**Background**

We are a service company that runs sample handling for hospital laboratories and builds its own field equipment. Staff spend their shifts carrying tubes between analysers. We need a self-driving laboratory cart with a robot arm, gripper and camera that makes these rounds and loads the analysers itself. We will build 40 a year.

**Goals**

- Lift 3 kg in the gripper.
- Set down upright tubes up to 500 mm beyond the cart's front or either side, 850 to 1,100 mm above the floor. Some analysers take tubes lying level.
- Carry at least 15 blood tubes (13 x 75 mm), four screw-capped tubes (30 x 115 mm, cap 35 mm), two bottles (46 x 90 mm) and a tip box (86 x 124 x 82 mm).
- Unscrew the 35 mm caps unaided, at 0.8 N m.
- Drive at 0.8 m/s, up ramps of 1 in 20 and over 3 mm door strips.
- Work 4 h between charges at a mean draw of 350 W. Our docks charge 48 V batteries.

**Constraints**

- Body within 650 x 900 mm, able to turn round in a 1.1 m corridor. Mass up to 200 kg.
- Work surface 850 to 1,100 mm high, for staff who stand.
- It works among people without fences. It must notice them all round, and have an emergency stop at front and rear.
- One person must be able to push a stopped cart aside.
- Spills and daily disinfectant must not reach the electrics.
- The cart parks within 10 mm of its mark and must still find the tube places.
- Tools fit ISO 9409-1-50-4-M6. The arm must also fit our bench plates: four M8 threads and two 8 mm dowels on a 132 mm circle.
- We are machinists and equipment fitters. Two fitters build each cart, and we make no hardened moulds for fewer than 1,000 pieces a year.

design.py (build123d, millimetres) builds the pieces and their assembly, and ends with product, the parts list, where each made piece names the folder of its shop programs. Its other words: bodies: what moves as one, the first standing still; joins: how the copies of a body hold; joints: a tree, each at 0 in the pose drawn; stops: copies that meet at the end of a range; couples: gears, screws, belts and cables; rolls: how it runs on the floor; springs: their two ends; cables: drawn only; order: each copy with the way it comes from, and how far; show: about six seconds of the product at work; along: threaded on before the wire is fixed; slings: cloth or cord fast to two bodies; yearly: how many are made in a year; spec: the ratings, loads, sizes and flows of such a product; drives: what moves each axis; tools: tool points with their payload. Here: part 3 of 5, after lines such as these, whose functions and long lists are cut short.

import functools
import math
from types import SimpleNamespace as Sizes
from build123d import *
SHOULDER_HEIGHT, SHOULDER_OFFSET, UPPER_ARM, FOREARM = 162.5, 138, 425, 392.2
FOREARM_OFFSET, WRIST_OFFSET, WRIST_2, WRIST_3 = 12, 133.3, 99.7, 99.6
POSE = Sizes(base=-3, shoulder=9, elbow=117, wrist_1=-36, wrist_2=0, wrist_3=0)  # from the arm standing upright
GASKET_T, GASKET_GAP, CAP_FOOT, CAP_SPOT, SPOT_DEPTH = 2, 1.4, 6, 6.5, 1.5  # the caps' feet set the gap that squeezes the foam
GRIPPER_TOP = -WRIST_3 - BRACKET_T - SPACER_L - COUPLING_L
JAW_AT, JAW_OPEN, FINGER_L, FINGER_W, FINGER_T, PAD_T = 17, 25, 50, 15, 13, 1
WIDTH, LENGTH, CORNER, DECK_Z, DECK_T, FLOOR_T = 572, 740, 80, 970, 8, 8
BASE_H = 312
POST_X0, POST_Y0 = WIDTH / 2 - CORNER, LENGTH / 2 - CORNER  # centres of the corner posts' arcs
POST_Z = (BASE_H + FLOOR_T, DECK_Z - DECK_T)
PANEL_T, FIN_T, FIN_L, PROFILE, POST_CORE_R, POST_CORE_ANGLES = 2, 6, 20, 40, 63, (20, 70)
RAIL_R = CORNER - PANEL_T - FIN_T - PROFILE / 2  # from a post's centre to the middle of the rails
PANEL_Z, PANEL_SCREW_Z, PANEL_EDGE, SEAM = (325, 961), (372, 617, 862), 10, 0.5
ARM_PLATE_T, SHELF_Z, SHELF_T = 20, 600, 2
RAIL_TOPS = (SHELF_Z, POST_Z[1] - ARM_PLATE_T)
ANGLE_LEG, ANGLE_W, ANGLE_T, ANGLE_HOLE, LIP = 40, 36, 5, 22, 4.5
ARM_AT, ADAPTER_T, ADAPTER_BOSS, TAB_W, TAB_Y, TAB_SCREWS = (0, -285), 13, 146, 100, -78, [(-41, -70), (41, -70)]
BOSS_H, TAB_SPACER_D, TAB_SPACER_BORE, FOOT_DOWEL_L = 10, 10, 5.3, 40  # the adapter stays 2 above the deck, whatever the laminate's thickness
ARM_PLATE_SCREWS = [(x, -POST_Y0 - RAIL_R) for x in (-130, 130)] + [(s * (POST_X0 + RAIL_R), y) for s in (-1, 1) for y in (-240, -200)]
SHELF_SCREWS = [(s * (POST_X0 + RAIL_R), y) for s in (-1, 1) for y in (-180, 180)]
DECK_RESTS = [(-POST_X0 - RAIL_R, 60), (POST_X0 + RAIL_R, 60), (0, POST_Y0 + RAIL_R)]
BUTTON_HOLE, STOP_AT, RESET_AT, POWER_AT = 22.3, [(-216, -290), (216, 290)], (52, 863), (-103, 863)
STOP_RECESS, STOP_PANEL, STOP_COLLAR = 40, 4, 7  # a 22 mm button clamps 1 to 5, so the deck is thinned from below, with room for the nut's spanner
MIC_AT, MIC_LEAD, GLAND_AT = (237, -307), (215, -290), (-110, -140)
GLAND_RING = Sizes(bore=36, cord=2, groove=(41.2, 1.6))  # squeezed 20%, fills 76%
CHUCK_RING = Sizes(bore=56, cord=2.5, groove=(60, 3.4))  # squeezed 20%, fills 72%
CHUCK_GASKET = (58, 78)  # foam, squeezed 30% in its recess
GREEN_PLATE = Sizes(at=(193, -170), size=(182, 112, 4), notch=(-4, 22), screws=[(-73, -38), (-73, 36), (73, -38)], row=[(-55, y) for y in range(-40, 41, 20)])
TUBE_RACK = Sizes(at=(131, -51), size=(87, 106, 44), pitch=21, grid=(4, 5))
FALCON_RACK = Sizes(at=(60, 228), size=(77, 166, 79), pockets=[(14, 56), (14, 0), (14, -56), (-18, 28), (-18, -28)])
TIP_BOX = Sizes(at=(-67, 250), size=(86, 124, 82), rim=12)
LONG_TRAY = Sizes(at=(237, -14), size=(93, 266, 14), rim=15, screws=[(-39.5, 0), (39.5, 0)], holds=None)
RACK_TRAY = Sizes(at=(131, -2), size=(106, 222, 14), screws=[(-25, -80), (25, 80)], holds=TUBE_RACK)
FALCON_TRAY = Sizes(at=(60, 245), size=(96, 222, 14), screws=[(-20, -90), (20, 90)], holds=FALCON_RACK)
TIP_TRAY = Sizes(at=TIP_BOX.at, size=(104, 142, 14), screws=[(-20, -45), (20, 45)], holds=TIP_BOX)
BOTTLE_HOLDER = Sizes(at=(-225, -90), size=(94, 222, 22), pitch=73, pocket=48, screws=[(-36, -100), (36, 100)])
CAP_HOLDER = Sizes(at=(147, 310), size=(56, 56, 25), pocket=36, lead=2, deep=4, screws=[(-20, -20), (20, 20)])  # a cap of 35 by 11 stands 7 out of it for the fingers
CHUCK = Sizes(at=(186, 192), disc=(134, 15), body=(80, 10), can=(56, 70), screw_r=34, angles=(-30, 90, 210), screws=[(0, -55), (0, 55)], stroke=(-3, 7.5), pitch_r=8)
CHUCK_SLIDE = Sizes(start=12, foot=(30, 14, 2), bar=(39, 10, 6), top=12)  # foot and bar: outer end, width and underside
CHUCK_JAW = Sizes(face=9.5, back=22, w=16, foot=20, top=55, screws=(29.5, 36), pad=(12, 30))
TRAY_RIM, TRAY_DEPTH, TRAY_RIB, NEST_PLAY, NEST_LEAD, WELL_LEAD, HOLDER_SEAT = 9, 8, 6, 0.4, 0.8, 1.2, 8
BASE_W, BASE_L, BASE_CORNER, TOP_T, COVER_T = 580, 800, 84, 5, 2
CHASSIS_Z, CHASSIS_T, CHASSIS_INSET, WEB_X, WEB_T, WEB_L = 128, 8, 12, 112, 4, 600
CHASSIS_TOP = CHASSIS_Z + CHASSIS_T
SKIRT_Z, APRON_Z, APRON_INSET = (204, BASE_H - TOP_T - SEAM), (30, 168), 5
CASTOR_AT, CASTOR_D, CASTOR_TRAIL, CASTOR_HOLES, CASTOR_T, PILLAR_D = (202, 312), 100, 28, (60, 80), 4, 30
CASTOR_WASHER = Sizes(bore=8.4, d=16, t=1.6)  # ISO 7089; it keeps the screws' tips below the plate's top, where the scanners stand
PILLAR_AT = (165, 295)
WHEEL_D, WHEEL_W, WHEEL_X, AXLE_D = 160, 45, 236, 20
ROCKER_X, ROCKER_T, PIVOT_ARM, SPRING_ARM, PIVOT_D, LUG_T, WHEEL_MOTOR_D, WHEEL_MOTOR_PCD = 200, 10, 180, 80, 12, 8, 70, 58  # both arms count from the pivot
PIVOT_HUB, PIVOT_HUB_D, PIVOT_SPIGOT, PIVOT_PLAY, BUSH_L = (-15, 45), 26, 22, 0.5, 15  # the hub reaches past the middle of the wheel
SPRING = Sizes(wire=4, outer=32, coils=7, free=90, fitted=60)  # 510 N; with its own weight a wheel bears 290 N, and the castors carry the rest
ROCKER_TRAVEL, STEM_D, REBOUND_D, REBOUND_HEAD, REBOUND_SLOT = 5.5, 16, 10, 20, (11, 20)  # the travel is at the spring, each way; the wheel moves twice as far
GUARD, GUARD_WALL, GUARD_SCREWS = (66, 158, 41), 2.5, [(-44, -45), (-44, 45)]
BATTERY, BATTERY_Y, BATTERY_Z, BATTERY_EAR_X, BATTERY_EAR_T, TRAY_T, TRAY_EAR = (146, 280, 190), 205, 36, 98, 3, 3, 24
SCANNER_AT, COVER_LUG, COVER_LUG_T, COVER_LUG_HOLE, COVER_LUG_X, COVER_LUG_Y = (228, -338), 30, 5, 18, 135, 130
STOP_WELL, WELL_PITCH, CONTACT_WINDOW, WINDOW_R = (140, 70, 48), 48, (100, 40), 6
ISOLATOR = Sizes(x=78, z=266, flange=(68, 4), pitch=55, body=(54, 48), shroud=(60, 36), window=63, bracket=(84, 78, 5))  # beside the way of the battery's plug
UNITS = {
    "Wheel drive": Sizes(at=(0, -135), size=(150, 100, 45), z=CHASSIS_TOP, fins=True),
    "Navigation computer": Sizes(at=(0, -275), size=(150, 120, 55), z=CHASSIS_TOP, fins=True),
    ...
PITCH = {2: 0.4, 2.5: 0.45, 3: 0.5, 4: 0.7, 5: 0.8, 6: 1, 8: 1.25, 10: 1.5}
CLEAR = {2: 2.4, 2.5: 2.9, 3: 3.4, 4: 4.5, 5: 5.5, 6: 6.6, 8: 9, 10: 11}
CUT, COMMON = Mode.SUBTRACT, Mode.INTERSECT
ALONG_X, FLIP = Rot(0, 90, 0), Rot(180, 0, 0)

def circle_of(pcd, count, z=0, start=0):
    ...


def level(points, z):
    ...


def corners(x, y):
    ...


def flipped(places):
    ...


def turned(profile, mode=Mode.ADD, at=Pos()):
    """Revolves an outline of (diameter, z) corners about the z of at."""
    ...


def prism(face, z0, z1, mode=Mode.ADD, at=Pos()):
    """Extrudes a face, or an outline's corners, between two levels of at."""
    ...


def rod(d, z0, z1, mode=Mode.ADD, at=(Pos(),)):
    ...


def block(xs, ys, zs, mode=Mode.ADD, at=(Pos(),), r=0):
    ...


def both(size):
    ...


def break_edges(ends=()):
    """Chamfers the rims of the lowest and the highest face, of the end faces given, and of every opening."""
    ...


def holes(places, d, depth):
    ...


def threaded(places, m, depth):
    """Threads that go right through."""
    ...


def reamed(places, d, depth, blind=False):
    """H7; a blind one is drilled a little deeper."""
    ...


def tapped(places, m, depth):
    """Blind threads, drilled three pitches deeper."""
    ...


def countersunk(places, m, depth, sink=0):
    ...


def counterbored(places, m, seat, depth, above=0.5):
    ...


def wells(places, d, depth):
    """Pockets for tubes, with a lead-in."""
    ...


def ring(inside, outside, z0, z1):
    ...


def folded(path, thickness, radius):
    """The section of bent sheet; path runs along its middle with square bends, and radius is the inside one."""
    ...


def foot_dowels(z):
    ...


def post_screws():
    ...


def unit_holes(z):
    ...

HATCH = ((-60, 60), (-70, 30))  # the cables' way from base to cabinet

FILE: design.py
def make_service_socket():
    with BuildPart() as socket:
        turned([(0, -30), (22, -30), (22, 0), (29.5, 0), (29.5, 4, -1), (0, 4)])
        block(both(12), both(8.5), (-10, 4), CUT)
        block(both(6), (-7, 0), (-10, 4), CUT)  # for the plug's latch
    return socket.part


def make_stop_head():
    with BuildPart() as head:
        turned([(0, 3), (19.9, 3), (19.9, STOP_COLLAR + 1), (31, STOP_COLLAR + 1), (31, 38), (40, 39, 0.5), (40, 44, 2), (24, 46.5), (0, 47)])
    return head.part


def make_stop_label():
    with BuildPart() as label:
        prism([(-17, -17, 2), (17, -17, 2), (17, 30, 2), (-17, 30, 2)], 0, 0.5)
        rod(BUTTON_HOLE, 0, 0.5, CUT)
    return label.part


def make_flat_head():
    with BuildPart() as head:
        turned([(0, 5), (19.9, 5), (19.9, 12, 1), (0, 11.5)])
    return head.part


def make_reset_label():
    with BuildPart() as label:
        prism([(-15, -15, 14), (15, -15, 14), (15, 40, 1), (-15, 40, 1)], 0, 1.5)
        block(both(27), (19, 38), (1.5, 3))
        rod(BUTTON_HOLE, 0, 1.5, CUT)
    return label.part


def make_microphone():
    with BuildPart() as mic:
        turned([(0, 0), (88, 0, 1), (88, 5, 2), (20, 8), (18, 22), (15, 24), (15, 52), (54, 52, 19), (54, 108), (52.6, 108), (52.6, 109.5), (54, 109.5), (54, 166, 26), (0, 166)])
        rows = [(Pos(27, 0, z) * ALONG_X, 24) for z in range(113, 140, 6)] + [(Pos(1, 0, 140) * Rot(0, tilt, 0) * Pos(0, 0, 26), count) for tilt, count in ((82, 24), (67, 24), (52, 18), (37, 12), (22, 8))]
        holes([Rot(0, 0, 360 * (k + 0.3 + n % 2 / 2) / count) * at for n, (at, count) in enumerate(rows) for k in range(count)], 4, 1)  # the grille, up over the dome
        rod(19, *both(20), at=[Pos(0, 0, 24) * ALONG_X])  # the stand's knuckle
        holes([Rot(0, 0, -45) * Pos(27, 0, 86) * ALONG_X], 3, 1)  # its pilot light
    return mic.part


def make_green_plate():
    (width, length, high), (x, y) = GREEN_PLATE.size, GREEN_PLATE.notch
    with BuildPart() as plate:
        prism([(-width / 2, -length / 2, 2), (width / 2, -length / 2, 2), (width / 2, y, 2), (x, y, 3), (x, length / 2, 2), (-width / 2, length / 2, 2)], 0, high)
        countersunk(level(GREEN_PLATE.screws, high), 4, high)
        holes(level(GREEN_PLATE.row, high), 3, high)
    return plate.part


def recesses(tray):
    """The sides and ends of each. A rack stands in a nest of its own size, which a rib parts from the rest of the tray"""
    (width, length, _), rack = tray.size, tray.holds
    if not rack:
        return [(both(width - 2 * tray.rim), both(length - 2 * tray.rim))]
    sides, ends = both(rack.size[0] + NEST_PLAY), [rack.at[1] - tray.at[1] + y for y in both(rack.size[1] + NEST_PLAY)]
    rest = (ends[1] + TRAY_RIB, length / 2 - TRAY_RIM)
    return [(sides, ends)] + [(sides, rest)] * (rest[1] > rest[0])


def make_tray(tray):
    width, length, high = tray.size
    with BuildPart() as part:
        block(both(width), both(length), (0, high), r=5)
        for sides, ends in recesses(tray):
            block(sides, ends, (high - TRAY_DEPTH, high), CUT, r=4.5)
        chamfer([edge for rim in part.faces().sort_by()[-1].inner_wires() for edge in rim.edges()], NEST_LEAD)
        if tray.holds:
            countersunk(level(tray.screws, high - TRAY_DEPTH), 4, high)
        else:  # through its rim
            counterbored(level(tray.screws, high), 4, high - HOLDER_SEAT, high)
    return part.part


def make_bottle_holder():
    width, length, high = BOTTLE_HOLDER.size
    with BuildPart() as holder:
        block(both(width), both(length), (0, high), r=4)
        holes(level([(0, k * BOTTLE_HOLDER.pitch) for k in (-1, 0, 1)], high), BOTTLE_HOLDER.pocket, 12)
        counterbored(level(BOTTLE_HOLDER.screws, high), 4, high - HOLDER_SEAT, high)
    return holder.part


def make_cap_holder():
    (width, length, high), d, lead = CAP_HOLDER.size, CAP_HOLDER.pocket, CAP_HOLDER.lead
    with BuildPart() as holder:
        block(both(width), both(length), (0, high), r=6)
        turned([(0, high), (d + 2 * lead, high), (d, high - lead), (d, high - CAP_HOLDER.deep), (0, high - CAP_HOLDER.deep)], CUT)
        counterbored(level(CAP_HOLDER.screws, high), 4, high - HOLDER_SEAT, high)
    return holder.part


# The chuck holds a tube of 11 to 32 while the arm twists its cap; levels are from the top of its plate
CHUCK_WAYS, CHUCK_BORE, CHUCK_RECESS = [Rot(0, 0, angle) for angle in CHUCK.angles], CHUCK.can[0] + 0.2, CHUCK_GASKET[1] + 1


def chuck_screws(z):
    return [at * Rot(0, 0, 60) * Pos(CHUCK.screw_r, 0, z) for at in CHUCK_WAYS]


def jaw_screws(z):
    return [Pos(r, 0, z) for r in CHUCK_JAW.screws]


def make_chuck_plate():
    """An O-ring in its top seals it on the chuck's motor, and a gasket in its underside on the deck."""
    (d, high), (groove, deep), recess = CHUCK.disc, CHUCK_RING.groove, CHUCK_RECESS
    with BuildPart() as plate:
        turned([(CHUCK_BORE, GASKET_GAP), (recess, GASKET_GAP), (recess, 0), (d, 0), (d, high, 3), (groove, high, -0.6), (groove, high - deep), (CHUCK_BORE, high - deep)])
        counterbored(level(CHUCK.screws, high), 4, high - HOLDER_SEAT, high)
        threaded(chuck_screws(high), 4, high)
    return plate.part


def make_chuck_gasket():
    """Closed-cell foam, drawn at its free thickness."""
    return ring(*CHUCK_GASKET, 0, GASKET_T)


def make_chuck_body():
    """Its motor hangs through the deck"""
    (d, high), (can, long), (shut, wide), slide = CHUCK.body, CHUCK.can, CHUCK.stroke, CHUCK_SLIDE
    with BuildPart() as body:
        turned([(0, -long), (can, -long, -1), (can, 0), (d, 0), (d, high, -1), (0, high)])
        rod(30.2, -2.1, slide.foot[2] - 0.05, CUT)
        block((slide.start + shut, slide.foot[0] + wide), both(slide.foot[1] + 0.1), (slide.foot[2] - 0.05, slide.bar[2] + 0.05), CUT, CHUCK_WAYS)
        block((slide.start + shut, d), both(slide.bar[1] + 0.1), (slide.bar[2], high), CUT, CHUCK_WAYS)
        counterbored(chuck_screws(high), 4, 4.4, high)
    return body.part


def make_chuck_pinion():
    with BuildPart() as pinion:
        rod(30, -2, CHUCK_SLIDE.foot[2] - 0.2)
    return pinion.part


def make_chuck_slide():
    slide = CHUCK_SLIDE
    with BuildPart() as part:
        block((slide.start, slide.foot[0]), both(slide.foot[1]), (slide.foot[2], slide.bar[2]))
        block((slide.start, slide.bar[0]), both(slide.bar[1]), (slide.bar[2] + 0.1, slide.top))
        block((slide.start, slide.foot[0]), both(slide.bar[1]), (slide.bar[2], slide.top))
        holes(jaw_screws(slide.top), 3, 5)
    return part.part


JAW_SOLE, JAW_SLOT = CHUCK.body[1] + 0.2, CHUCK_SLIDE.bar[1] + 0.1


def make_chuck_jaw():
    """Keyed on its slide."""
    jaw, end = CHUCK_JAW, CHUCK.body[0] / 2
    with BuildPart() as part:
        prism([(jaw.face, JAW_SOLE), (end, JAW_SOLE), (end, jaw.foot, -1), (jaw.back, jaw.foot, 4.5), (jaw.back, jaw.top, -1), (jaw.face, jaw.top, -2)], *both(jaw.w), at=Plane.XZ.location)
        block((0, end), both(JAW_SLOT), (JAW_SOLE, CHUCK_SLIDE.top), CUT)
        holes(jaw_screws(jaw.foot), CLEAR[3], jaw.foot - CHUCK_SLIDE.top)
    return part.part


def make_chuck_pad():
    with BuildPart() as pad:
        block(*map(both, CHUCK_JAW.pad), (0, PAD_T))
    return pad.part


def rack_pockets():
    (across, along), pitch = TUBE_RACK.grid, TUBE_RACK.pitch
    return [((i - (across - 1) / 2) * pitch, (k - (along - 1) / 2) * pitch) for i in range(across) for k in range(along)]


def make_tube_rack():
    width, length, high = TUBE_RACK.size
    with BuildPart() as rack:
        block(both(width), both(length), (0, high), r=5)
        wells(level(rack_pockets(), high), 13.5, high - 3)
    return rack.part

def make_falcon_rack():
    width, length, high = FALCON_RACK.size
    with BuildPart() as rack:
        block(both(width), both(length), (0, high), r=5)
        wells(level(FALCON_RACK.pockets, high), 30.5, high - 8)
    return rack.part


def make_vessel(d, high, neck):
    with BuildPart() as vessel:
        turned([(0, 0), (d, 0, d / 6), (d, high - 14), (neck, high - 10), (neck, high), (neck - 2, high), (neck - 2, high - 10), (d - 2, high - 14), (d - 2, 1.5, d / 6), (0, 1.5)])
    return vessel.part


def make_vessel_cap(d, neck, high):
    with BuildPart() as cap:
        turned([(neck, -9), (d, -9), (d, high - 9, 1.2), (0, high - 9), (0, 0), (neck, 0)])
    return cap.part


def make_tip_box():
    width, length, high = TIP_BOX.size
    with BuildPart() as box:
        block(both(width), both(length), (0, high), r=5)
        block(both(width - 4), both(length - 4), (2, high), CUT, r=2)
    return box.part


def make_tip_frame():
    width, length, _ = TIP_BOX.size
    with BuildPart() as frame:
        block(both(width - 1), both(length - 1), (0, TIP_BOX.rim), r=3)
        block(both(width - 4), both(length - 4), (-4, 0), r=2)
        block(both(width - 10), both(length - 12), (TIP_BOX.rim - 4, TIP_BOX.rim), CUT, r=1)
    return frame.part


def make_tips():
    """96 pipette tips at 9 mm, in their carrier."""
    with BuildPart() as tips:
        block(both(TIP_BOX.size[0] - 10), both(TIP_BOX.size[1] - 12), (0, 2), r=1)
        with Locations((0, 0, 4)), GridLocations(9, 9, 8, 12):
            Cylinder(3.4, 4)
    return tips.part


# ---------------------------------------------------------------- Base
AXLE_Z = WHEEL_D / 2
SPRING_FOOT, STEM_L, REBOUND_L = CHASSIS_Z - SPRING.fitted, SPRING.fitted - ROCKER_TRAVEL, 2 * ROCKER_TRAVEL + CHASSIS_T
TRAY_X = BATTERY[0] / 2 + 1 + TRAY_T / 2
TRAY_SCREWS = [(s * (TRAY_X + 17), BATTERY_Y + y) for s in (-1, 1) for y in (-100, 55)]
BATTERY_SCREWS = [Pos(s * BATTERY_EAR_X, BATTERY[1] / 2, CHASSIS_TOP + COVER_LUG_HOLE - BATTERY_Z) * Rot(-90, 0, 0) for s in (-1, 1)]
GUARDS = [Rot(0, 0, a) * Pos(WHEEL_X, 0, CHASSIS_TOP) for a in (0, 180)]
SCANNERS = [Pos(*SCANNER_AT, CHASSIS_TOP), Rot(0, 0, 180) * Pos(*SCANNER_AT, CHASSIS_TOP)]
SCANNER_SCREWS = [(-12, 52), (36, 52)]
CHASSIS_WAYS, WAY_D = [(-85, -58), (85, -58), (95, 48)], 20  # for the cables of the wheel motors and the charging block
STRIP_Y, STRIP_L, STRIP_Z = -160, 280, SKIRT_Z[1] - 6


def castor_screws():
    return [(x + dx, y + dy) for x, y in corners(*CASTOR_AT) for dx, dy in corners(CASTOR_HOLES[0] / 2, CASTOR_HOLES[1] / 2)]


def make_chassis_plate():
    z = CHASSIS_T
    with BuildPart() as plate:
        block(both(BASE_W - 2 * CHASSIS_INSET), both(BASE_L - 2 * CHASSIS_INSET), (0, z), r=BASE_CORNER - CHASSIS_INSET)
        block(both(WHEEL_W + 14), both(150), (0, z), CUT, [Pos(s * WHEEL_X, 0) for s in (-1, 1)], 8)
        block(both(2 * TRAY_X + TRAY_T + 3), (BATTERY_Y - BATTERY[1] / 2 - 4, BASE_L / 2), (0, z), CUT, r=4)  # the battery slides out at the rear
        holes(level(CHASSIS_WAYS, z), WAY_D, z)
        block(*map(both, REBOUND_SLOT), (0, z), CUT, [Pos(s * ROCKER_X, SPRING_ARM - PIVOT_ARM) for s in (-1, 1)], 5)
        threaded(level(castor_screws(), z), 8, z)
        threaded(level(TRAY_SCREWS, z), 6, z)
        threaded(level(unit_holes(CHASSIS_TOP), z), 5, z)
        for places, screws in ((SCANNERS, SCANNER_SCREWS), (GUARDS, GUARD_SCREWS)):
            threaded([Pos(0, 0, -CHASSIS_Z) * at * spot for at in places for spot in level(screws, 0)], 5, z)
    return plate.part


def make_chassis_web():
    high = BASE_H - TOP_T - CHASSIS_TOP
    with BuildPart() as web:
        block(both(WEB_L), (0, high), (0, WEB_T), r=2)
        block(both(120), (45, high - 30), (0, WEB_T), CUT, [Pos(x, 0) for x in (-190, 0, 190)], 20)
    return web.part


def make_pillar():
    high = BASE_H - TOP_T - CHASSIS_TOP
    with BuildPart() as pillar:
        turned([(0, 0), (PILLAR_D, 0, -1), (PILLAR_D, high, -1), (0, high)])
        tapped([Pos(0, 0, high)], 8, 14)
    return pillar.part


def make_top_plate():
    with BuildPart() as plate:
        block(both(BASE_W), both(BASE_L), (0, TOP_T), r=BASE_CORNER)
        block(both(2 * WEB_X - 20), (HATCH[1][0], 250), (0, TOP_T), CUT, r=30)
        block((WEB_X + 25, 235), both(480), (0, TOP_T), CUT, [Pos(), Rot(0, 0, 180)], 30)
        break_edges()
        holes(level(corners(*PILLAR_AT), TOP_T), CLEAR[8], TOP_T)
    return plate.part


def make_cover_lug():
    """Angle 30 x 30 x 5: one leg is welded to a plate at z = 0, the other takes a screw of a cover or the battery at x = 0."""
    with BuildPart() as lug:
        prism([(0, 0), (COVER_LUG, 0), (COVER_LUG, COVER_LUG_T), (COVER_LUG_T, COVER_LUG_T), (COVER_LUG_T, COVER_LUG), (0, COVER_LUG)], *both(COVER_LUG), at=Plane.XZ.location)
        threaded([Pos(0, 0, COVER_LUG_HOLE) * Rot(0, -90, 0)], 5, COVER_LUG_T)
    return lug.part


def cover_path(inset):
    x, y = BASE_W / 2 - inset - COVER_T / 2, BASE_L / 2 - inset - COVER_T / 2
    return [(-x, -SEAM), (-x, -y), (x, -y), (x, -SEAM)]


def cover_radius(inset):
    return BASE_CORNER - inset - COVER_T


def cover_screws(inset, z):
    """On the outer face of the front half, each looking out along its x."""
    x, y = BASE_W / 2 - inset, BASE_L / 2 - inset
    return [Pos(-x, -COVER_LUG_Y, z) * Rot(0, 0, 180), *[Pos(s * COVER_LUG_X, -y, z) * Rot(0, 0, -90) for s in (-1, 1)], Pos(x, -COVER_LUG_Y, z)]


SKIRT_SCREW_Z, APRON_SCREW_Z = BASE_H - TOP_T - COVER_LUG_HOLE, CHASSIS_TOP + COVER_LUG_HOLE
WELL_AT = Pos(0, COVER_T - BASE_L / 2, sum(SKIRT_Z) / 2) * Rot(90, 0, 0)
WELL_FLOOR = WELL_AT * Pos(0, 0, -STOP_WELL[2])
WELL_SCREWS = [(s * x, y) for s in (-1, 1) for x, y in ((STOP_WELL[0] / 2 + 10, 0), (55, -STOP_WELL[1] / 2 - 8))]
CONTACT_AT = Pos(0, APRON_INSET + COVER_T - BASE_L / 2, 90) * Rot(90, 0, 0)
CONTACT_SCREWS = [(s * (CONTACT_WINDOW[0] / 2 + 10), 0) for s in (-1, 1)]


ISOLATOR_AT = Pos(ISOLATOR.x, BASE_L / 2 - ISOLATOR.shroud[1], ISOLATOR.z) * Rot(0, 0, 180) * Rot(90, 0, 0)  # on its bracket's face, looking out at the rear
ISOLATOR_SCREWS = corners(ISOLATOR.pitch / 2, ISOLATOR.pitch / 2)


def make_isolator_bracket():
    """Welded under the top plate, so that the skirt comes off and leaves the switch and its leads in place."""
    (width, high, t), top = ISOLATOR.bracket, BASE_H - TOP_T - ISOLATOR.z
    with BuildPart() as bracket:
        prism([(-width / 2, top - high, 5), (width / 2, top - high, 5), (width / 2, top), (-width / 2, top)], -t, 0)
        holes([Pos()], ISOLATOR.body[0] + 1, t)
        threaded(level(ISOLATOR_SCREWS, 0), 4, t)
    return bracket.part


def make_isolator():
    """Its shroud ends flush with the skirt; its studs lie under a cover at the back."""
    (side, t), (d, deep), (shroud, high) = ISOLATOR.flange, ISOLATOR.body, ISOLATOR.shroud
    with BuildPart() as switch:
        block(both(side), both(side), (0, t), r=6)
        turned([(0, -deep), (d, -deep, 3), (d, 0), (shroud, 0), (shroud, high, -0.6), (shroud - 5, high), (shroud - 5, 2 * t), (0, 2 * t)])
        rod(14, -6, 2 * t, CUT)
        holes(level(ISOLATOR_SCREWS, t), CLEAR[4], t)
    return switch.part


def make_isolator_key():
    """Drawn switched on; a quarter turn opens both poles, and only then does it come out."""
    high = ISOLATOR.shroud[1] - 1
    with BuildPart() as key:
        turned([(0, -6), (13.9, -6, -0.6), (13.9, 10), (24, 10), (24, 16, 2), (0, 16)])
        block(both(8), both(42), (14, high), r=3)
        rod(7, *both(8), CUT, [Pos(0, 12, high - 8) * ALONG_X])  # for a tag or a lock-out box
    return key.part


def make_cover(inset, levels, screw_z, at=None, window=None, screws=(), ports=()):
    with BuildPart() as cover:
        prism(folded(cover_path(inset), COVER_T, cover_radius(inset)), *levels)
        for spot, d in ports:
            holes([spot], d, COVER_T)
        if window:
            block(both(window[0]), both(window[1]), (0, COVER_T), CUT, [at], WINDOW_R)
        break_edges(cover.faces().group_by(Axis.Y)[-1])
        holes([spot * ALONG_X for spot in cover_screws(inset, screw_z)], CLEAR[5], COVER_T)
        if levels == SKIRT_Z:  # the light strips' leads
            holes([Pos(s * BASE_W / 2, STRIP_Y + 110, STRIP_Z) * Rot(0, 90 * s, 0) for s in (-1, 1)], 4, COVER_T)
        if window:
            holes([at * spot for spot in level(screws, COVER_T)], CLEAR[4], COVER_T)
    return cover.part


def make_front_skirt():
    return make_cover(0, SKIRT_Z, SKIRT_SCREW_Z, WELL_AT, STOP_WELL, WELL_SCREWS)


def make_rear_skirt():
    return make_cover(0, SKIRT_Z, SKIRT_SCREW_Z, ports=[(Rot(0, 0, 180) * ISOLATOR_AT * Pos(0, 0, ISOLATOR.shroud[1]), ISOLATOR.window)])


def make_front_apron():
    return make_cover(APRON_INSET, APRON_Z, APRON_SCREW_Z)


def make_rear_apron():
    return make_cover(APRON_INSET, APRON_Z, APRON_SCREW_Z, CONTACT_AT, CONTACT_WINDOW, CONTACT_SCREWS)


def make_stop_well():
    """The recess in the skirt that keeps the base's stop button, brake release and service socket inside its outline."""
    width, high, deep = STOP_WELL
    with BuildPart() as well:
        block(both(width + 6), both(high + 6), (-deep - 3, 0), r=9)
        block(both(width + 36), both(20), (-8, 0), r=5)
        block(both(width - 14), (-high / 2 - 14, 0), (-8, 0), r=5)
        block(both(width), both(high), (-deep, 0), CUT, r=WINDOW_R)
        holes([Pos(k * WELL_PITCH, 0, -deep) for k in (-1, 0, 1)], BUTTON_HOLE, 3)
        holes(level(WELL_SCREWS, 0), 5, 8)
    return well.part


def make_insert():
    return ring(4, 5, -6, 0)


def make_charging_block():
    with BuildPart() as contacts:
        block(both(CONTACT_WINDOW[0] + 36), both(CONTACT_WINDOW[1] + 10), (-20, 0), r=4)
        block(both(CONTACT_WINDOW[0] - 1), both(CONTACT_WINDOW[1] - 1), (0, COVER_T), r=6)
        block(both(36), both(24), (COVER_T - 4, COVER_T), CUT, level([(x, 0) for x in both(50)], 0), 3)
        holes(level(CONTACT_SCREWS, 0), 4, 10)
    return contacts.part


def make_charging_contact():
    with BuildPart() as contact:
        block(both(36), both(24), (-4, 2), r=3)
    return contact.part


def make_light_strip():
    with BuildPart() as strip:
        block(both(STRIP_L), both(10), (0, 2.5), r=4)
    return strip.part


TRAY_PATH = [(-TRAY_X - TRAY_EAR - 3, CHASSIS_TOP + TRAY_T / 2), (-TRAY_X, CHASSIS_TOP + TRAY_T / 2), (-TRAY_X, BATTERY_Z - TRAY_T / 2)]
TRAY_PATH += [(-x, z) for x, z in TRAY_PATH[::-1]]
TRAY_AT, TRAY_SPAN = Pos(0, BATTERY_Y) * Plane.XZ.location, (55 - BATTERY[1] / 2, BATTERY[1] / 2 - 5)


def make_battery_tray():
    with BuildPart() as tray:
        prism(folded(TRAY_PATH, TRAY_T, TRAY_T), *TRAY_SPAN, at=TRAY_AT)
        holes(level(TRAY_SCREWS, CHASSIS_TOP + TRAY_T), CLEAR[6], TRAY_T)
    return tray.part


def make_battery():
    (width, length, high), ears = BATTERY, BATTERY_SCREWS[0].position.Z
    with BuildPart() as battery:
        prism([(x, z, 6) for x, z in ((-width / 2, 0), (width / 2, 0), (width / 2, high), (-width / 2, high))], *both(length), at=Plane.XZ.location)
        block(both(60), (length / 2 - 45, length / 2 - 10), (high, high + 20), r=3)  # its plug
        block(both(2 * BATTERY_EAR_X + 24), (length / 2 - BATTERY_EAR_T, length / 2), (ears - 12, ears + 12))
        holes(BATTERY_SCREWS, CLEAR[5], BATTERY_EAR_T)
        block(both(110), (length / 2 - 8, length / 2 + 35), (high - 30, high - 16), r=8)  # its handle
        block(both(90), (length / 2, length / 2 + 26), (high - 30, high - 16), CUT, r=4)
    return battery.part


def make_wheel_guard():
    """Keeps fingers in the scanners' slot off the tyre."""
    width, length, high = GUARD
    with BuildPart() as guard:
        for _, y in GUARD_SCREWS:
            block((GUARD_SCREWS[0][0] - 9, 0), (y - 9, y + 9), (0, 4), r=4)
        for wall, mode in ((0, Mode.ADD), (GUARD_WALL, CUT)):
            end, top = length / 2 - wall, high - wall
            prism([(-end, 0), (end, 0), (end, top, 24 - wall), (-end, top, 24 - wall)], *both(width - 2 * wall), mode, Plane.YZ.location)
        holes(level(GUARD_SCREWS, 4), CLEAR[5], 4)
    return guard.part


def make_scanner():
    with BuildPart() as scanner:
        turned([(0, 0), (84, 0), (84, 38, -2), (60, 38), (70, 64), (74, 64), (74, 76, 3), (0, 76)])
        block((-22, 45), (0, 60), (0, 4), r=5)
        holes(level(SCANNER_SCREWS, 4), CLEAR[5], 4)
    return scanner.part


def make_castor_plate():
    with BuildPart() as plate:
        block(both(85), both(100), (-CASTOR_T, 0), r=7)
        turned([(0, -3), (48, -3), (58, -7.5), (12, -7.5), (12, -15.7), (18, -15.7), (14, -18.7), (0, -18.7)])  # upper race and king pin
        holes(level(corners(CASTOR_HOLES[0] / 2, CASTOR_HOLES[1] / 2), 0), CLEAR[8], CASTOR_T)
    return plate.part


def make_castor_washer():
    return ring(CASTOR_WASHER.bore, CASTOR_WASHER.d, 0, CASTOR_WASHER.t)


CASTOR_AXLE = Pos(0, CASTOR_TRAIL, CASTOR_D / 2 - CHASSIS_Z) * ALONG_X


def make_castor_fork():
    axle = CASTOR_D / 2 - CHASSIS_Z
    with BuildPart() as fork:
        prism([(-32, -13), (32, -13), (CASTOR_TRAIL + 18, axle - 13, 12), (CASTOR_TRAIL - 10, axle - 13, 12), (-32, -23)], *both(45), at=Plane.YZ.location)
        block(both(40), both(200), (-120, -15.5), CUT)
        turned([(0, -13), (64, -13), (58, -7.6), (0, -7.6)])
        rod(12.2, -16, -7, CUT)
        rod(10, *both(46), at=[CASTOR_AXLE])
    return fork.part


def make_castor_wheel():
    half = [(10.2, 19.8), (22, 19.8), (22, 7), (66, 7), (66, 16), (CASTOR_D, 16, 5)]
    with BuildPart() as wheel:
        turned(half + [(d, -z, *rest) for d, z, *rest in half[::-1]])
    return wheel.part


# A wheel's own frame: z along its axle, outward from the middle of the rocker
def make_rocker(hand):
    """Drawn in the side view: x along the robot, y up, the axle at the origin. hand is 1 on the right, -1 on the left: both trail their pivots."""
    nose, spring, saddle = -PIVOT_ARM - 22, SPRING_ARM - PIVOT_ARM, SPRING_FOOT - AXLE_Z - 6
    side = [(nose, 21, 20), (nose + 42, 21, 15), (spring - 24, saddle, 8), (spring + 24, saddle, 8), (-36, 34, 20), (38, 34, 28), (38, -48, 35), (-140, -48, 40), (nose, -21, 20)]
    with BuildPart() as rocker:
        prism([(hand * x, y, r) for x, y, r in side], *both(ROCKER_T))
        reamed([Pos(0, 0, ROCKER_T / 2)], 40, ROCKER_T)
        holes([Pos(-hand * PIVOT_ARM, 0, ROCKER_T / 2)], PIVOT_SPIGOT + 0.3, ROCKER_T)
        countersunk(circle_of(WHEEL_MOTOR_PCD, 4, ROCKER_T / 2, 45), 6, ROCKER_T)
        tapped([Pos(hand * spring, saddle, 0) * Rot(-90, 0, 0)], 6, 10)
    return rocker.part


def rocker_angle(r, high, level):
    """The swing that brings a point of the spring's post, r behind its axis and high over the spring's foot, to that level."""
    along, up = SPRING_ARM + r, SPRING_FOOT + high - AXLE_Z
    return round(math.degrees(math.asin((level - AXLE_Z) / math.hypot(along, up)) - math.atan2(up, along)), 2)


def make_pivot_hub():
    z0, z1 = PIVOT_HUB
    with BuildPart() as hub:
        turned([(0, z0), (PIVOT_SPIGOT, z0, -0.6), (PIVOT_SPIGOT, ROCKER_T / 2), (PIVOT_HUB_D, ROCKER_T / 2), (PIVOT_HUB_D, z1, -0.6), (0, z1)])
        reamed([Pos(0, 0, z1)], PIVOT_D + 2, z1 - z0)
    return hub.part


def make_pivot_bush():
    return ring(PIVOT_D, PIVOT_D + 2, 0, BUSH_L)


def make_pivot_lug():
    with BuildPart() as lug:
        prism([(-34, CHASSIS_Z - AXLE_Z), (-17, -17, 15), (17, -17, 15), (34, CHASSIS_Z - AXLE_Z)], *both(LUG_T))
        reamed([Pos(0, 0, LUG_T / 2)], PIVOT_D, LUG_T)
    return lug.part


PIVOT_HALF = (PIVOT_HUB[1] - PIVOT_HUB[0]) / 2 + PIVOT_PLAY + LUG_T
PIVOT_HEAD = PIVOT_HALF + 0.25
PIVOT_GROOVE = (9, -PIVOT_HEAD - 1.3, -PIVOT_HEAD)  # for a DIN 6799 clip


def make_pivot_pin():
    d, (groove, z0, z1) = PIVOT_D - 0.05, PIVOT_GROOVE
    with BuildPart() as pin:
        turned([(0, PIVOT_HEAD + 4), (18, PIVOT_HEAD + 4, -0.6), (18, PIVOT_HEAD), (d, PIVOT_HEAD), (d, z1), (groove, z1), (groove, z0), (d, z0), (d, -PIVOT_HALF - 6, -0.8), (0, -PIVOT_HALF - 6)])
    return pin.part


def make_pivot_clip():
    with BuildPart() as clip:
        rod(18.5, 0, 1.1)
        rod(9, 0, 1.1, CUT)
        prism([(0, -3.8), (10, -5), (10, 5), (0, 3.8)], 0, 1.1, CUT)
    return clip.part


def make_spring_seat():
    """The spring stands on its flange; its stem meets the chassis at the end of the travel."""
    pilot = SPRING.outer - 2 * SPRING.wire - 1
    with BuildPart() as seat:
        turned([(7.5, -6), (SPRING.outer + 2, -6, -0.5), (SPRING.outer + 2, 0, -0.5), (pilot, 0), (pilot, 5, -1), (STEM_D, 5), (STEM_D, STEM_L, -0.5), (7.5, STEM_L)])
    return seat.part


def make_rebound_sleeve():
    """Its head meets the chassis from above when the wheel hangs free."""
    with BuildPart() as sleeve:
        turned([(CLEAR[6], 0), (REBOUND_D, 0), (REBOUND_D, REBOUND_L), (REBOUND_HEAD, REBOUND_L), (REBOUND_HEAD, REBOUND_L + 3, -0.5), (CLEAR[6], REBOUND_L + 3)])
    return sleeve.part


def make_spring():
    return ring(SPRING.outer - 2 * SPRING.wire, SPRING.outer, 0, SPRING.fitted)


def make_wheel_motor():
    face = -ROCKER_T / 2
    with BuildPart() as motor:
        turned([(AXLE_D + 0.2, face + 6), (39.96, face + 6, -0.5), (39.96, face), (WHEEL_MOTOR_D, face), (WHEEL_MOTOR_D, face - 70), (62, face - 70), (62, face - 175, -3), (0, face - 175),
                (0, face - 30), (AXLE_D + 0.2, face - 30)])
        holes(circle_of(WHEEL_MOTOR_PCD, 4, face, 45), 6, 12)
    return motor.part


HUB = (WHEEL_X - ROCKER_X - WHEEL_W / 2, WHEEL_X - ROCKER_X + WHEEL_W / 2 - 10)


def make_wheel_motor_shaft():
    with BuildPart() as shaft:
        turned([(0, -ROCKER_T / 2 - 29.9), (AXLE_D, -ROCKER_T / 2 - 29.9), (AXLE_D, 2), (26, 2), (26, HUB[0]), (AXLE_D, HUB[0]), (AXLE_D, HUB[1] - 0.5, -0.6), (0, HUB[1] - 0.5)])
        block((6.5, AXLE_D / 2 + 2.5), both(6), (HUB[0] + 3, HUB[1] - 4))  # its key, 6 x 6
        holes([Pos(0, 0, HUB[1] - 0.5)], 8, 18)
    return shaft.part


def make_drive_wheel():
    z0, z1 = HUB[0], HUB[0] + WHEEL_W
    with BuildPart() as wheel:
        turned([(AXLE_D + 0.02, z0), (44, z0), (46, z0 + 14), (122, z0 + 14), (124, z0), (WHEEL_D, z0, 5), (WHEEL_D, z1, 5), (124, z1), (122, z1 - 18), (46, z1 - 18), (44, HUB[1]), (AXLE_D + 0.02, HUB[1])])
        block((0, AXLE_D / 2 + 2.8), both(6.02), HUB, CUT)
    return wheel.part


def make_wheel_washer():
    return ring(8.4, 24, 0, 2)


# ---------------------------------------------------------------- Where everything stands, and in which order it goes in
PLACES, BODIES, PIECES = {}, {"base": []}, {}
JOINS, JOINTS, COUPLES, DRIVES, STOPS, SPRINGS, CABLES = [], [], [], [], [], [], []
UP, DOWN = (0, 0, 1), (0, 0, -1)
STANDARD = {"Cap": "ISO4762", "Countersunk": "ISO10642", "Button": "ISO7380", "Flanged": "flanged button head screw"}


def point(at, x=0, y=0, z=0):
    return [round(v, 3) for v in (at * Pos(x, y, z)).position]


def way(at, direction=UP):
    return [round(v, 6) for v in (at * Pos(*direction)).position - at.position]


def put(name, body, at):
    PLACES.setdefault(name, []).append(at)
    copy = f"{name}-{len(PLACES[name])}"
    BODIES.setdefault(body, []).append(copy)
    return copy


def copies(name, shape):
    return [at * shape for at in PLACES[name]]


class Steps(list):
    """The steps that build one group."""

    def move(self, what, at=Pos(), side=UP, travel=60):
        self.append({"put": [what] if isinstance(what, str) else what, "from": way(at, side), "travel": travel})

    def fit(self, name, body, at, side=UP, travel=60, join=None):
        """Places a copy, brings it in from that side of its own frame, and joins it: join is (other copy, how)."""
        copy = put(name, body, at)
        self.move(copy, at, side, travel) if self else self.append({"put": [copy]})
        if join:
            JOINS.append([copy, *join])
        return copy

    def fit_all(self, name, body, places, side=UP, travel=60, join=None):
        """Copies that come from the same side share a step."""
        sides = {}
        for at in places:
            sides.setdefault(tuple(round(v, 3) for v in way(at, side)), (at, []))[1].append(put(name, body, at))
        for at, group in sides.values():
            self.move(group, at, side, travel)
            JOINS.extend([copy, *join] for copy in group if join)
        return [copy for _, group in sides.values() for copy in group]

    def screws(self, kind, m, length, body, frame, places, further=2, lock=True):
        """Screws into metal get medium thread lock, as the cart shakes; those into plastics go in without."""
        name = f"{kind} screw M{m}x{length}" + ", thread lock" * lock
        PIECES[name] = {"bought": f"{STANDARD[kind]} M{m}x{length}", "finish": "zinc steel"}
        if kind == "Flanged":
            PIECES[name].update(material="steel", grams=round(m * m * (length + 2 * m) / 200, 1), threads=[{"male": True, "d": m, "pitch": PITCH[m], "from": [0, 0, 0], "to": [0, 0, -length]}])
        return self.fit_all(name, body, [frame * at for at in places], UP, length + further)

    def wind(self, name, body, at, how="wound"):
        copy = put(name, body, at)
        self.append({"put": [copy], "in_place": how})
        return copy

    def group(self, name, steps, at=Pos(), side=UP, travel=60):
        self.append({"group": name, "steps": list(steps)})
        self.move(f"@{name}", at, side, travel)


def joint(name, kind, on, moves, at, axis=UP, **more):
    JOINTS.append({"name": name, "type": kind, "on": on, "moves": moves, "at": point(at), "axis": way(at, axis), **more})


def frame(origin, z, x):
    return Plane(origin, x_dir=x, z_dir=z).location


ORDER = Steps()
HERE = Pos()

# ---- Base
chassis = ORDER.fit("Chassis plate", "base", Pos(0, 0, CHASSIS_Z))
ORDER.fit_all("Chassis web", "base", [frame((s * WEB_X - WEB_T / 2, 0, CHASSIS_TOP), (1, 0, 0), (0, 1, 0)) for s in (-1, 1)], (0, 1, 0), 20, (chassis, "weld"))
ORDER.fit_all("Pillar", "base", level(corners(*PILLAR_AT), CHASSIS_TOP), UP, 20, (chassis, "weld"))
HALVES = (Pos(), Rot(0, 0, 180))
ORDER.fit_all("Cover lug", "base", [half * at * Pos(-COVER_T, 0, -COVER_LUG_HOLE) * HALVES[1] for half in HALVES for at in cover_screws(APRON_INSET, APRON_SCREW_Z)], UP, 20, (chassis, "weld"))
BATTERY_AT = Pos(0, BATTERY_Y, BATTERY_Z)
ORDER.fit_all("Cover lug", "base", [Pos((BATTERY_AT * at).position) * Pos(0, -BATTERY_EAR_T, -COVER_LUG_HOLE) * Rot(0, 0, -90) for at in BATTERY_SCREWS], UP, 20, (chassis, "weld"))
PIVOT_MIDDLE = Pos(0, 0, sum(PIVOT_HUB) / 2)
WHEELS = {side: (hand, frame((hand * ROCKER_X, 0, AXLE_Z), (hand, 0, 0), (0, hand, 0))) for side, hand in (("right", 1), ("left", -1))}
ORDER.fit_all("Pivot lug", "base", [at * PIVOT_MIDDLE * Pos(-hand * PIVOT_ARM, 0, s * (PIVOT_HALF - LUG_T / 2)) for hand, at in WHEELS.values() for s in (-1, 1)], (0, -1, 0), 20, (chassis, "weld"))
DROOP, BUMP = rocker_angle(REBOUND_HEAD / 2, STEM_L + REBOUND_L, CHASSIS_TOP), rocker_angle(math.sqrt((STEM_D - 1) ** 2 - REBOUND_SLOT[0] ** 2) / 2, STEM_L, CHASSIS_Z)
ROLLING = []
for k, (x, y) in enumerate(corners(*CASTOR_AT), 1):
    at = Pos(x, y, CHASSIS_Z)
    castor = [put("Castor plate", "base", at), put("Castor fork", f"castor fork {k}", at), put("Castor wheel", f"castor wheel {k}", at * CASTOR_AXLE)]
    ORDER.move(castor, at, DOWN, 30)
    joint(f"castor swivel {k}", "hinge", "base", f"castor fork {k}", at)
    joint(f"castor wheel {k}", "hinge", f"castor fork {k}", f"castor wheel {k}", at * CASTOR_AXLE)
    ROLLING.append([f"castor wheel {k}", castor[2]])
    for dx in both(CASTOR_HOLES[0]):  # the washers are slid in from beside the fork
        washers = [put("Castor washer", "base", at * Pos(dx, dy, -CASTOR_T) * FLIP) for dy in both(CASTOR_HOLES[1])]
        ORDER.append({"put": washers, "path": [[0, 0, -10], [dx / 2, 0, 0], [0, 0, -CHASSIS_Z]]})
ORDER.screws("Cap", 8, 12, "base", HERE, flipped(level(castor_screws(), CHASSIS_Z - CASTOR_T - CASTOR_WASHER.t)), 110)
for side, (hand, at) in WHEELS.items():
    arm, wheel, steps = f"{side} rocker", f"{side} wheel", Steps()
    pivot, seat = at * Pos(-hand * PIVOT_ARM, 0), at * Pos(hand * (SPRING_ARM - PIVOT_ARM), SPRING_FOOT - AXLE_Z) * Rot(-90, 0, 0)
    rocker = steps.fit(f"{side.title()} rocker", arm, at)
    hub = steps.fit("Pivot hub", arm, pivot, UP, 25, (rocker, "weld"))
    for end in (Pos(0, 0, PIVOT_HUB[0]), Pos(0, 0, PIVOT_HUB[1]) * FLIP):
        steps.fit("Pivot bush", arm, pivot * end, DOWN, 20, (hub, "press"))
    motor = [put("Wheel gearmotor", arm, at), put("Wheel gearmotor shaft", wheel, at)]
    steps.move(motor, at, DOWN, 70)
    steps.screws("Countersunk", 6, 20, arm, at, circle_of(WHEEL_MOTOR_PCD, 4, ROCKER_T / 2, 45))
    tyre = steps.fit("Drive wheel", wheel, at)
    steps.fit("Wheel washer", wheel, at * Pos(0, 0, HUB[1]), UP, 15)
    steps.screws("Cap", 8, 16, wheel, at, [Pos(0, 0, HUB[1] + 2)])
    stem, spring = steps.fit("Spring seat", arm, seat, UP, 10), steps.fit("Wheel spring", arm, seat, UP, 70)
    ORDER.group(f"{side} drive", steps, HERE, DOWN, 140)
    pin = ORDER.fit("Pivot pin", "base", pivot * PIVOT_MIDDLE, UP, 90)
    ORDER.fit("Pivot clip", "base", pivot * PIVOT_MIDDLE * Pos(0, 0, PIVOT_GROOVE[1] + 0.1) * Rot(0, 0, 90), (-1, 0, 0), 25, (pin, "snap"))
    sleeve = ORDER.fit("Rebound sleeve", arm, seat * Pos(0, 0, STEM_L), UP, 25)
    ORDER.screws("Cap", 6, 90, arm, seat, [Pos(0, 0, STEM_L + REBOUND_L + 3)])
    joint(f"{side} suspension", "hinge", "base", arm, pivot, (0, 0, hand), range=[DROOP, BUMP], holds_by="load")  # the wheel drops into a hollow, or when a sill lifts the castors
    joint(wheel, "hinge", arm, wheel, at, (0, 0, hand))
    STOPS += [{"joint": f"{side} suspension", "at": end, "between": [post, chassis]} for end, post in ((DROOP, sleeve), (BUMP, stem))]
    SPRINGS.append({"copy": spring, "from": [arm, point(seat)], "to": ["base", point(seat, z=SPRING.fitted)]})
    DRIVES.append({"joint": wheel, "by": motor, "rated": 12, "peak": 30, "speed": 720, "brake": True})
    ROLLING.append([wheel, tyre])


def fit_units(steps, z):
    for name, unit in UNITS.items():
        if unit.z == z:
            steps.fit(name, "base", Pos(*unit.at, z), UP, 30)
    steps.screws("Cap", 5, 10, "base", HERE, level(unit_holes(z), z + 3))


ORDER.fit("Battery tray", "base", HERE, UP, 110)
ORDER.screws("Cap", 6, 10, "base", HERE, level(TRAY_SCREWS, CHASSIS_TOP + TRAY_T))
ORDER.fit_all("Chassis grommet", "base", level(CHASSIS_WAYS, CHASSIS_TOP), UP, 15, (chassis, "press"))
ORDER.fit_all("Wheel guard", "base", GUARDS, UP, 35)
ORDER.screws("Cap", 5, 10, "base", HERE, [at * spot for at in GUARDS for spot in level(GUARD_SCREWS, 4)])
fit_units(ORDER, CHASSIS_TOP)
ORDER.fit_all("Safety laser scanner", "base", SCANNERS, UP, 30)
ORDER.screws("Cap", 5, 10, "base", HERE, [at * spot for at in SCANNERS for spot in level(SCANNER_SCREWS, 4)])
steps = Steps()
top = steps.fit("Top plate", "base", Pos(0, 0, BASE_H - TOP_T))
steps.fit_all("Cover lug", "base", [half * at * Pos(-COVER_T, 0, COVER_LUG_HOLE) * FLIP * HALVES[1] for half in HALVES for at in cover_screws(0, SKIRT_SCREW_Z)], UP, 20, (top, "weld"))
steps.fit("Isolator bracket", "base", ISOLATOR_AT, (0, -1, 0), 20, (top, "weld"))
ORDER.group("top plate", steps)
ORDER.move([put("Battery isolator", "base", ISOLATOR_AT), put("Battery isolator key", "base", ISOLATOR_AT)], ISOLATOR_AT, UP, 90)
ORDER.screws("Cap", 4, 10, "base", ISOLATOR_AT, level(ISOLATOR_SCREWS, ISOLATOR.flange[1]), 35)


def fit_button(steps, kind, at, thickness):
    """A 22 mm button through a panel of that thickness, with its nut behind."""
    steps.move([put(f"{kind} button", "base", at), put(f"{kind} button head", "base", at)], at, UP, 50)
    steps.fit("Button nut", "base", at * Pos(0, 0, -thickness), DOWN, 25)
    steps.fit(f"{kind} contacts", "base", at, DOWN, 15)


# ---- Cabinet frame
steps = Steps()
steps.fit("Floor plate", "base", Pos(0, 0, BASE_H))
POSTS = [Pos(x, y) * Rot(0, 0, 90 * k) for k, (x, y) in enumerate(corners(POST_X0, POST_Y0))]
steps.fit_all("Corner post", "base", POSTS, UP, 20)
steps.screws("Countersunk", 8, 20, "base", HERE, flipped(level(post_screws(), BASE_H)))
ORDER.group("posts", steps)
ORDER.screws("Cap", 8, 25, "base", HERE, level(corners(*PILLAR_AT), POST_Z[0]))
fit_units(ORDER, POST_Z[0])
# Each side: its frame looks out along y and runs along x; then its span between the posts
SIDES = [(Rot(0, 0, 90 * k) * Pos(0, (POST_Y0, POST_X0)[k % 2]), 2 * (POST_X0, POST_Y0)[k % 2]) for k in range(4)]
for rail_top, deck_screws in zip(RAIL_TOPS, (SHELF_SCREWS, ARM_PLATE_SCREWS + DECK_RESTS)):
    for k, (side, span) in enumerate(SIDES):
        under = side * Pos(0, RAIL_R, rail_top - PROFILE)
        ends = [under * half * Pos(-span / 2, 0) for half in HALVES]
        ORDER.fit_all("Slot nut", "base", [at * Pos(-LIP, 0, -ANGLE_HOLE) * ALONG_X for at in ends], (-1, 0, 0), POST_Z[1] - rail_top + 80)
        ORDER.fit_all("Angle bracket", "base", ends, (1, 0, 0), 10)
        ORDER.screws("Cap", 6, 16, "base", HERE, [at * Pos(ANGLE_T, 0, -ANGLE_HOLE) * ALONG_X for at in ends], 50)
        steps = Steps()
        steps.fit(("End rail", "Side rail")[k % 2], "base", under * Pos(0, 0, PROFILE / 2) * ALONG_X)
        for at in ends:
            steps.fit("Slot nut", "base", at * Pos(ANGLE_HOLE, 0, LIP) * FLIP, (-1, 0, 0), 40)
        spots = [(under.inverse() * Pos(x, y, rail_top)).position for x, y in deck_screws]
        for x in sorted(p.X for p in spots if abs(p.Y) < 1):
            steps.fit("Slot nut", "base", under * Pos(x, 0, PROFILE - LIP), (1, 0, 0), span)
        ORDER.group(f"rail {len(PLACES['Angle bracket']) // 2}", steps, HERE, UP, POST_Z[1] - rail_top + 60)
        for at in ends:
            ORDER.append({"put": [put("Cap screw M6x16, thread lock", "base", at * Pos(ANGLE_HOLE, 0, -ANGLE_T) * FLIP)], "path": [[0, 0, -60], way(at, (100, 0, 0))]})
    if rail_top == SHELF_Z:
        steps = Steps()
        shelf = steps.fit("Shelf", "base", Pos(0, 0, SHELF_Z))
        steps.fit_all("Clinch nut", "base", flipped(level(unit_holes(SHELF_Z + SHELF_T), SHELF_Z)), UP, 10, (shelf, "press"))
        steps.fit("Cable entry", "base", Pos(0, 0, SHELF_Z + SHELF_T), UP, 15, (shelf, "press"))
        ORDER.group("shelf", steps, HERE, UP, 380)
        ORDER.screws("Cap", 6, 12, "base", HERE, level(SHELF_SCREWS, SHELF_Z + SHELF_T))
        fit_units(ORDER, SHELF_Z + SHELF_T)
ORDER.fit("Arm plate", "base", Pos(0, 0, RAIL_TOPS[1]))
ORDER.fit_all("Deck rest", "base", level(DECK_RESTS, RAIL_TOPS[1]), UP, 30)
ORDER.screws("Cap", 6, 20, "base", HERE, level(ARM_PLATE_SCREWS + DECK_RESTS, POST_Z[1] - 10))

# ---- Deck; each screw that goes through it is set in sealant
DECK = Pos(0, 0, DECK_Z)
steps = Steps()
deck = steps.fit("Deck", "base", DECK)
for k, spot in enumerate(STOP_AT):
    steps.fit("Stop label", "base", DECK * Pos(*spot) * HALVES[k], UP, 5)
    fit_button(steps, "Emergency stop", DECK * Pos(*spot, 0.5), STOP_PANEL + 0.5)
steps.fit("Deck grommet", "base", DECK * Pos(*MIC_LEAD, -DECK_T) * FLIP, UP, 15, (deck, "press"))
ORDER.group("deck", steps)
ORDER.screws("Countersunk", 8, 20, "base", DECK, level(post_screws(), 0))

ADAPTER = DECK * Pos(*ARM_AT, BOSS_H - DECK_T)
ORDER.fit_all("Tab spacer", "base", [ADAPTER * at for at in level(TAB_SCREWS, -BOSS_H)], UP, 15)
adapter = ORDER.fit("Adapter plate", "base", ADAPTER, UP, 30)
ORDER.fit_all("Foot dowel", "base", [ADAPTER * at for at in foot_dowels(ADAPTER_T + 9 - FOOT_DOWEL_L)], UP, FOOT_DOWEL_L, (adapter, "press"))
ORDER.screws("Button", 5, 35, "base", ADAPTER, level(TAB_SCREWS, ADAPTER_T))
bead = ORDER.wind("Deck sealant", "base", ADAPTER, "poured")
JOINS += [[bead, adapter, "glue"], [bead, deck, "glue"]]
GLAND = DECK * Pos(*GLAND_AT)
ORDER.fit("Gland O-ring", "base", GLAND * Pos(0, 0, GLAND_RING.groove[1] / 2), UP, 10)
gland = ORDER.fit("Deck gland", "base", GLAND, UP, 20)
ORDER.screws("Cap", 4, 12, "base", GLAND, circle_of(51, 2, 4), lock=False)
on_deck = lambda fixture, z=0: DECK * Pos(*fixture.at, z)
ORDER.fit("Green plate", "base", on_deck(GREEN_PLATE), UP, 10)
ORDER.screws("Countersunk", 4, 12, "base", on_deck(GREEN_PLATE), level(GREEN_PLATE.screws, GREEN_PLATE.size[2]), lock=False)
trays = {}
for name, tray in (("Rack tray", RACK_TRAY), ("Falcon tray", FALCON_TRAY), ("Tip tray", TIP_TRAY)):
    trays[name] = ORDER.fit(name, "base", on_deck(tray), UP, 20)
    ORDER.screws("Countersunk", 4, 14, "base", on_deck(tray), level(tray.screws, tray.size[2] - TRAY_DEPTH), lock=False)
ORDER.fit("Chuck gasket", "base", on_deck(CHUCK), UP, 10)
for name, fixture in (("Long tray", LONG_TRAY), ("Bottle holder", BOTTLE_HOLDER), ("Cap holder", CAP_HOLDER), ("Chuck plate", CHUCK)):
    trays[name] = ORDER.fit(name, "base", on_deck(fixture), UP, 30)
    ORDER.screws("Cap", 4, 16, "base", on_deck(fixture), level(fixture.screws, HOLDER_SEAT), lock=False)
CHUCK_AT = on_deck(CHUCK, CHUCK.disc[1])
ORDER.fit("Chuck O-ring", "base", CHUCK_AT * Pos(0, 0, CHUCK_RING.cord / 2 - CHUCK_RING.groove[1]), UP, 10, (trays["Chuck plate"], "press"))
CHUCK_JAWS = {f"chuck jaw {k}": CHUCK_AT * at for k, at in enumerate(CHUCK_WAYS, 1)}
chuck = [put("Chuck body", "base", CHUCK_AT), put("Chuck pinion", "chuck pinion", CHUCK_AT), *[put("Chuck slide", jaw, at) for jaw, at in CHUCK_JAWS.items()]]
ORDER.move(chuck, CHUCK_AT, UP, CHUCK.can[1] + 10)
ORDER.screws("Cap", 4, 16, "base", CHUCK_AT, chuck_screws(CHUCK.body[1] - 4.4), lock=False)
joint("chuck", "hinge", "base", "chuck pinion", CHUCK_AT, range=[math.degrees(end / CHUCK.pitch_r) for end in CHUCK.stroke])
DRIVES.append({"joint": "chuck", "by": chuck[:2], "rated": 1.2, "peak": 1.5, "speed": 180, "brake": False})  # 50 N at each jaw
for (jaw, at), slide in zip(CHUCK_JAWS.items(), chuck[2:]):
    steps = Steps()
    face = steps.fit("Chuck jaw", jaw, at)
    steps.fit("Chuck pad", jaw, at * frame((CHUCK_JAW.face, 0, CHUCK_JAW.top - 3 - CHUCK_JAW.pad[1] / 2), (-1, 0, 0), (0, 1, 0)), UP, 5, (face, "glue"))
    ORDER.group(jaw, steps, at, UP, 20)
    ORDER.screws("Cap", 3, 12, jaw, at, jaw_screws(CHUCK_JAW.foot), 35)
    joint(jaw, "slide", "base", jaw, at, (1, 0, 0), range=list(CHUCK.stroke))
    COUPLES.append({"follows": jaw, "drive": "chuck", "ratio": math.radians(CHUCK.pitch_r), "between": [slide, chuck[1]], "unit": True})
    STOPS += [{"joint": jaw, "at": end, "between": [slide, chuck[0]]} for end in CHUCK.stroke]


def stand(name, at, under, high, cap):
    """A capped tube or bottle in its pocket."""
    vessel = ORDER.fit(name, "base", at, UP, high, (under, "rests"))
    ORDER.fit(cap, "base", at * Pos(0, 0, high), UP, 12, (vessel, "press"))  # the caps of the large tubes and the bottle are screwed on


TRAY_FLOOR = RACK_TRAY.size[2] - TRAY_DEPTH
rack = ORDER.fit("Tube rack", "base", on_deck(TUBE_RACK, TRAY_FLOOR), UP, 20, (trays["Rack tray"], "rests"))
for spot, cap in zip([rack_pockets()[k] for k in (15, 17, 19)], ("Pink tube cap", "Orange tube cap", "Blue tube cap")):
    stand("Blood tube", on_deck(TUBE_RACK, TRAY_FLOOR + 3) * Pos(*spot), rack, 75, cap)
rack = ORDER.fit("Falcon rack", "base", on_deck(FALCON_RACK, TRAY_FLOOR), UP, 20, (trays["Falcon tray"], "rests"))
for spot in FALCON_RACK.pockets[:4]:
    stand("Falcon tube", on_deck(FALCON_RACK, TRAY_FLOOR + 8) * Pos(*spot), rack, 115, "Falcon tube cap")
stand("Bottle", on_deck(BOTTLE_HOLDER, BOTTLE_HOLDER.size[2] - 12), trays["Bottle holder"], 90, "Bottle cap")
TIP_BOX_AT = on_deck(TIP_BOX, TRAY_FLOOR)
box = ORDER.fit("Tip box", "base", TIP_BOX_AT, UP, 20, (trays["Tip tray"], "rests"))
tip_frame = ORDER.fit("Tip frame", "base", TIP_BOX_AT * Pos(0, 0, TIP_BOX.size[2]), UP, 20, (box, "press"))  # frame and carrier clip in
ORDER.fit("Pipette tips", "base", TIP_BOX_AT * Pos(0, 0, TIP_BOX.size[2] + TIP_BOX.rim - 4), UP, 20, (tip_frame, "press"))

# ---- Arm: each link's frame, then each housing's and each socket's
FOOT = ADAPTER * Pos(0, 0, ADAPTER_T)
SHOULDER = FOOT * Pos(0, 0, SHOULDER_HEIGHT) * Rot(0, 0, POSE.base)
UPPER = SHOULDER * Rot(POSE.shoulder, 0, 0)
FORE = UPPER * Pos(0, 0, UPPER_ARM) * Rot(POSE.elbow, 0, 0)
WRIST_A = FORE * Pos(0, 0, FOREARM) * Rot(POSE.wrist_1, 0, 0) * Pos(WRIST_OFFSET, 0, 0)
WRIST_B = WRIST_A * Rot(0, 0, POSE.wrist_2) * Pos(0, 0, WRIST_2) * Rot(-90, 0, 0)
TOOL = WRIST_B * Rot(0, 0, POSE.wrist_3)
GRIPPER = TOOL * Pos(0, 0, GRIPPER_TOP)
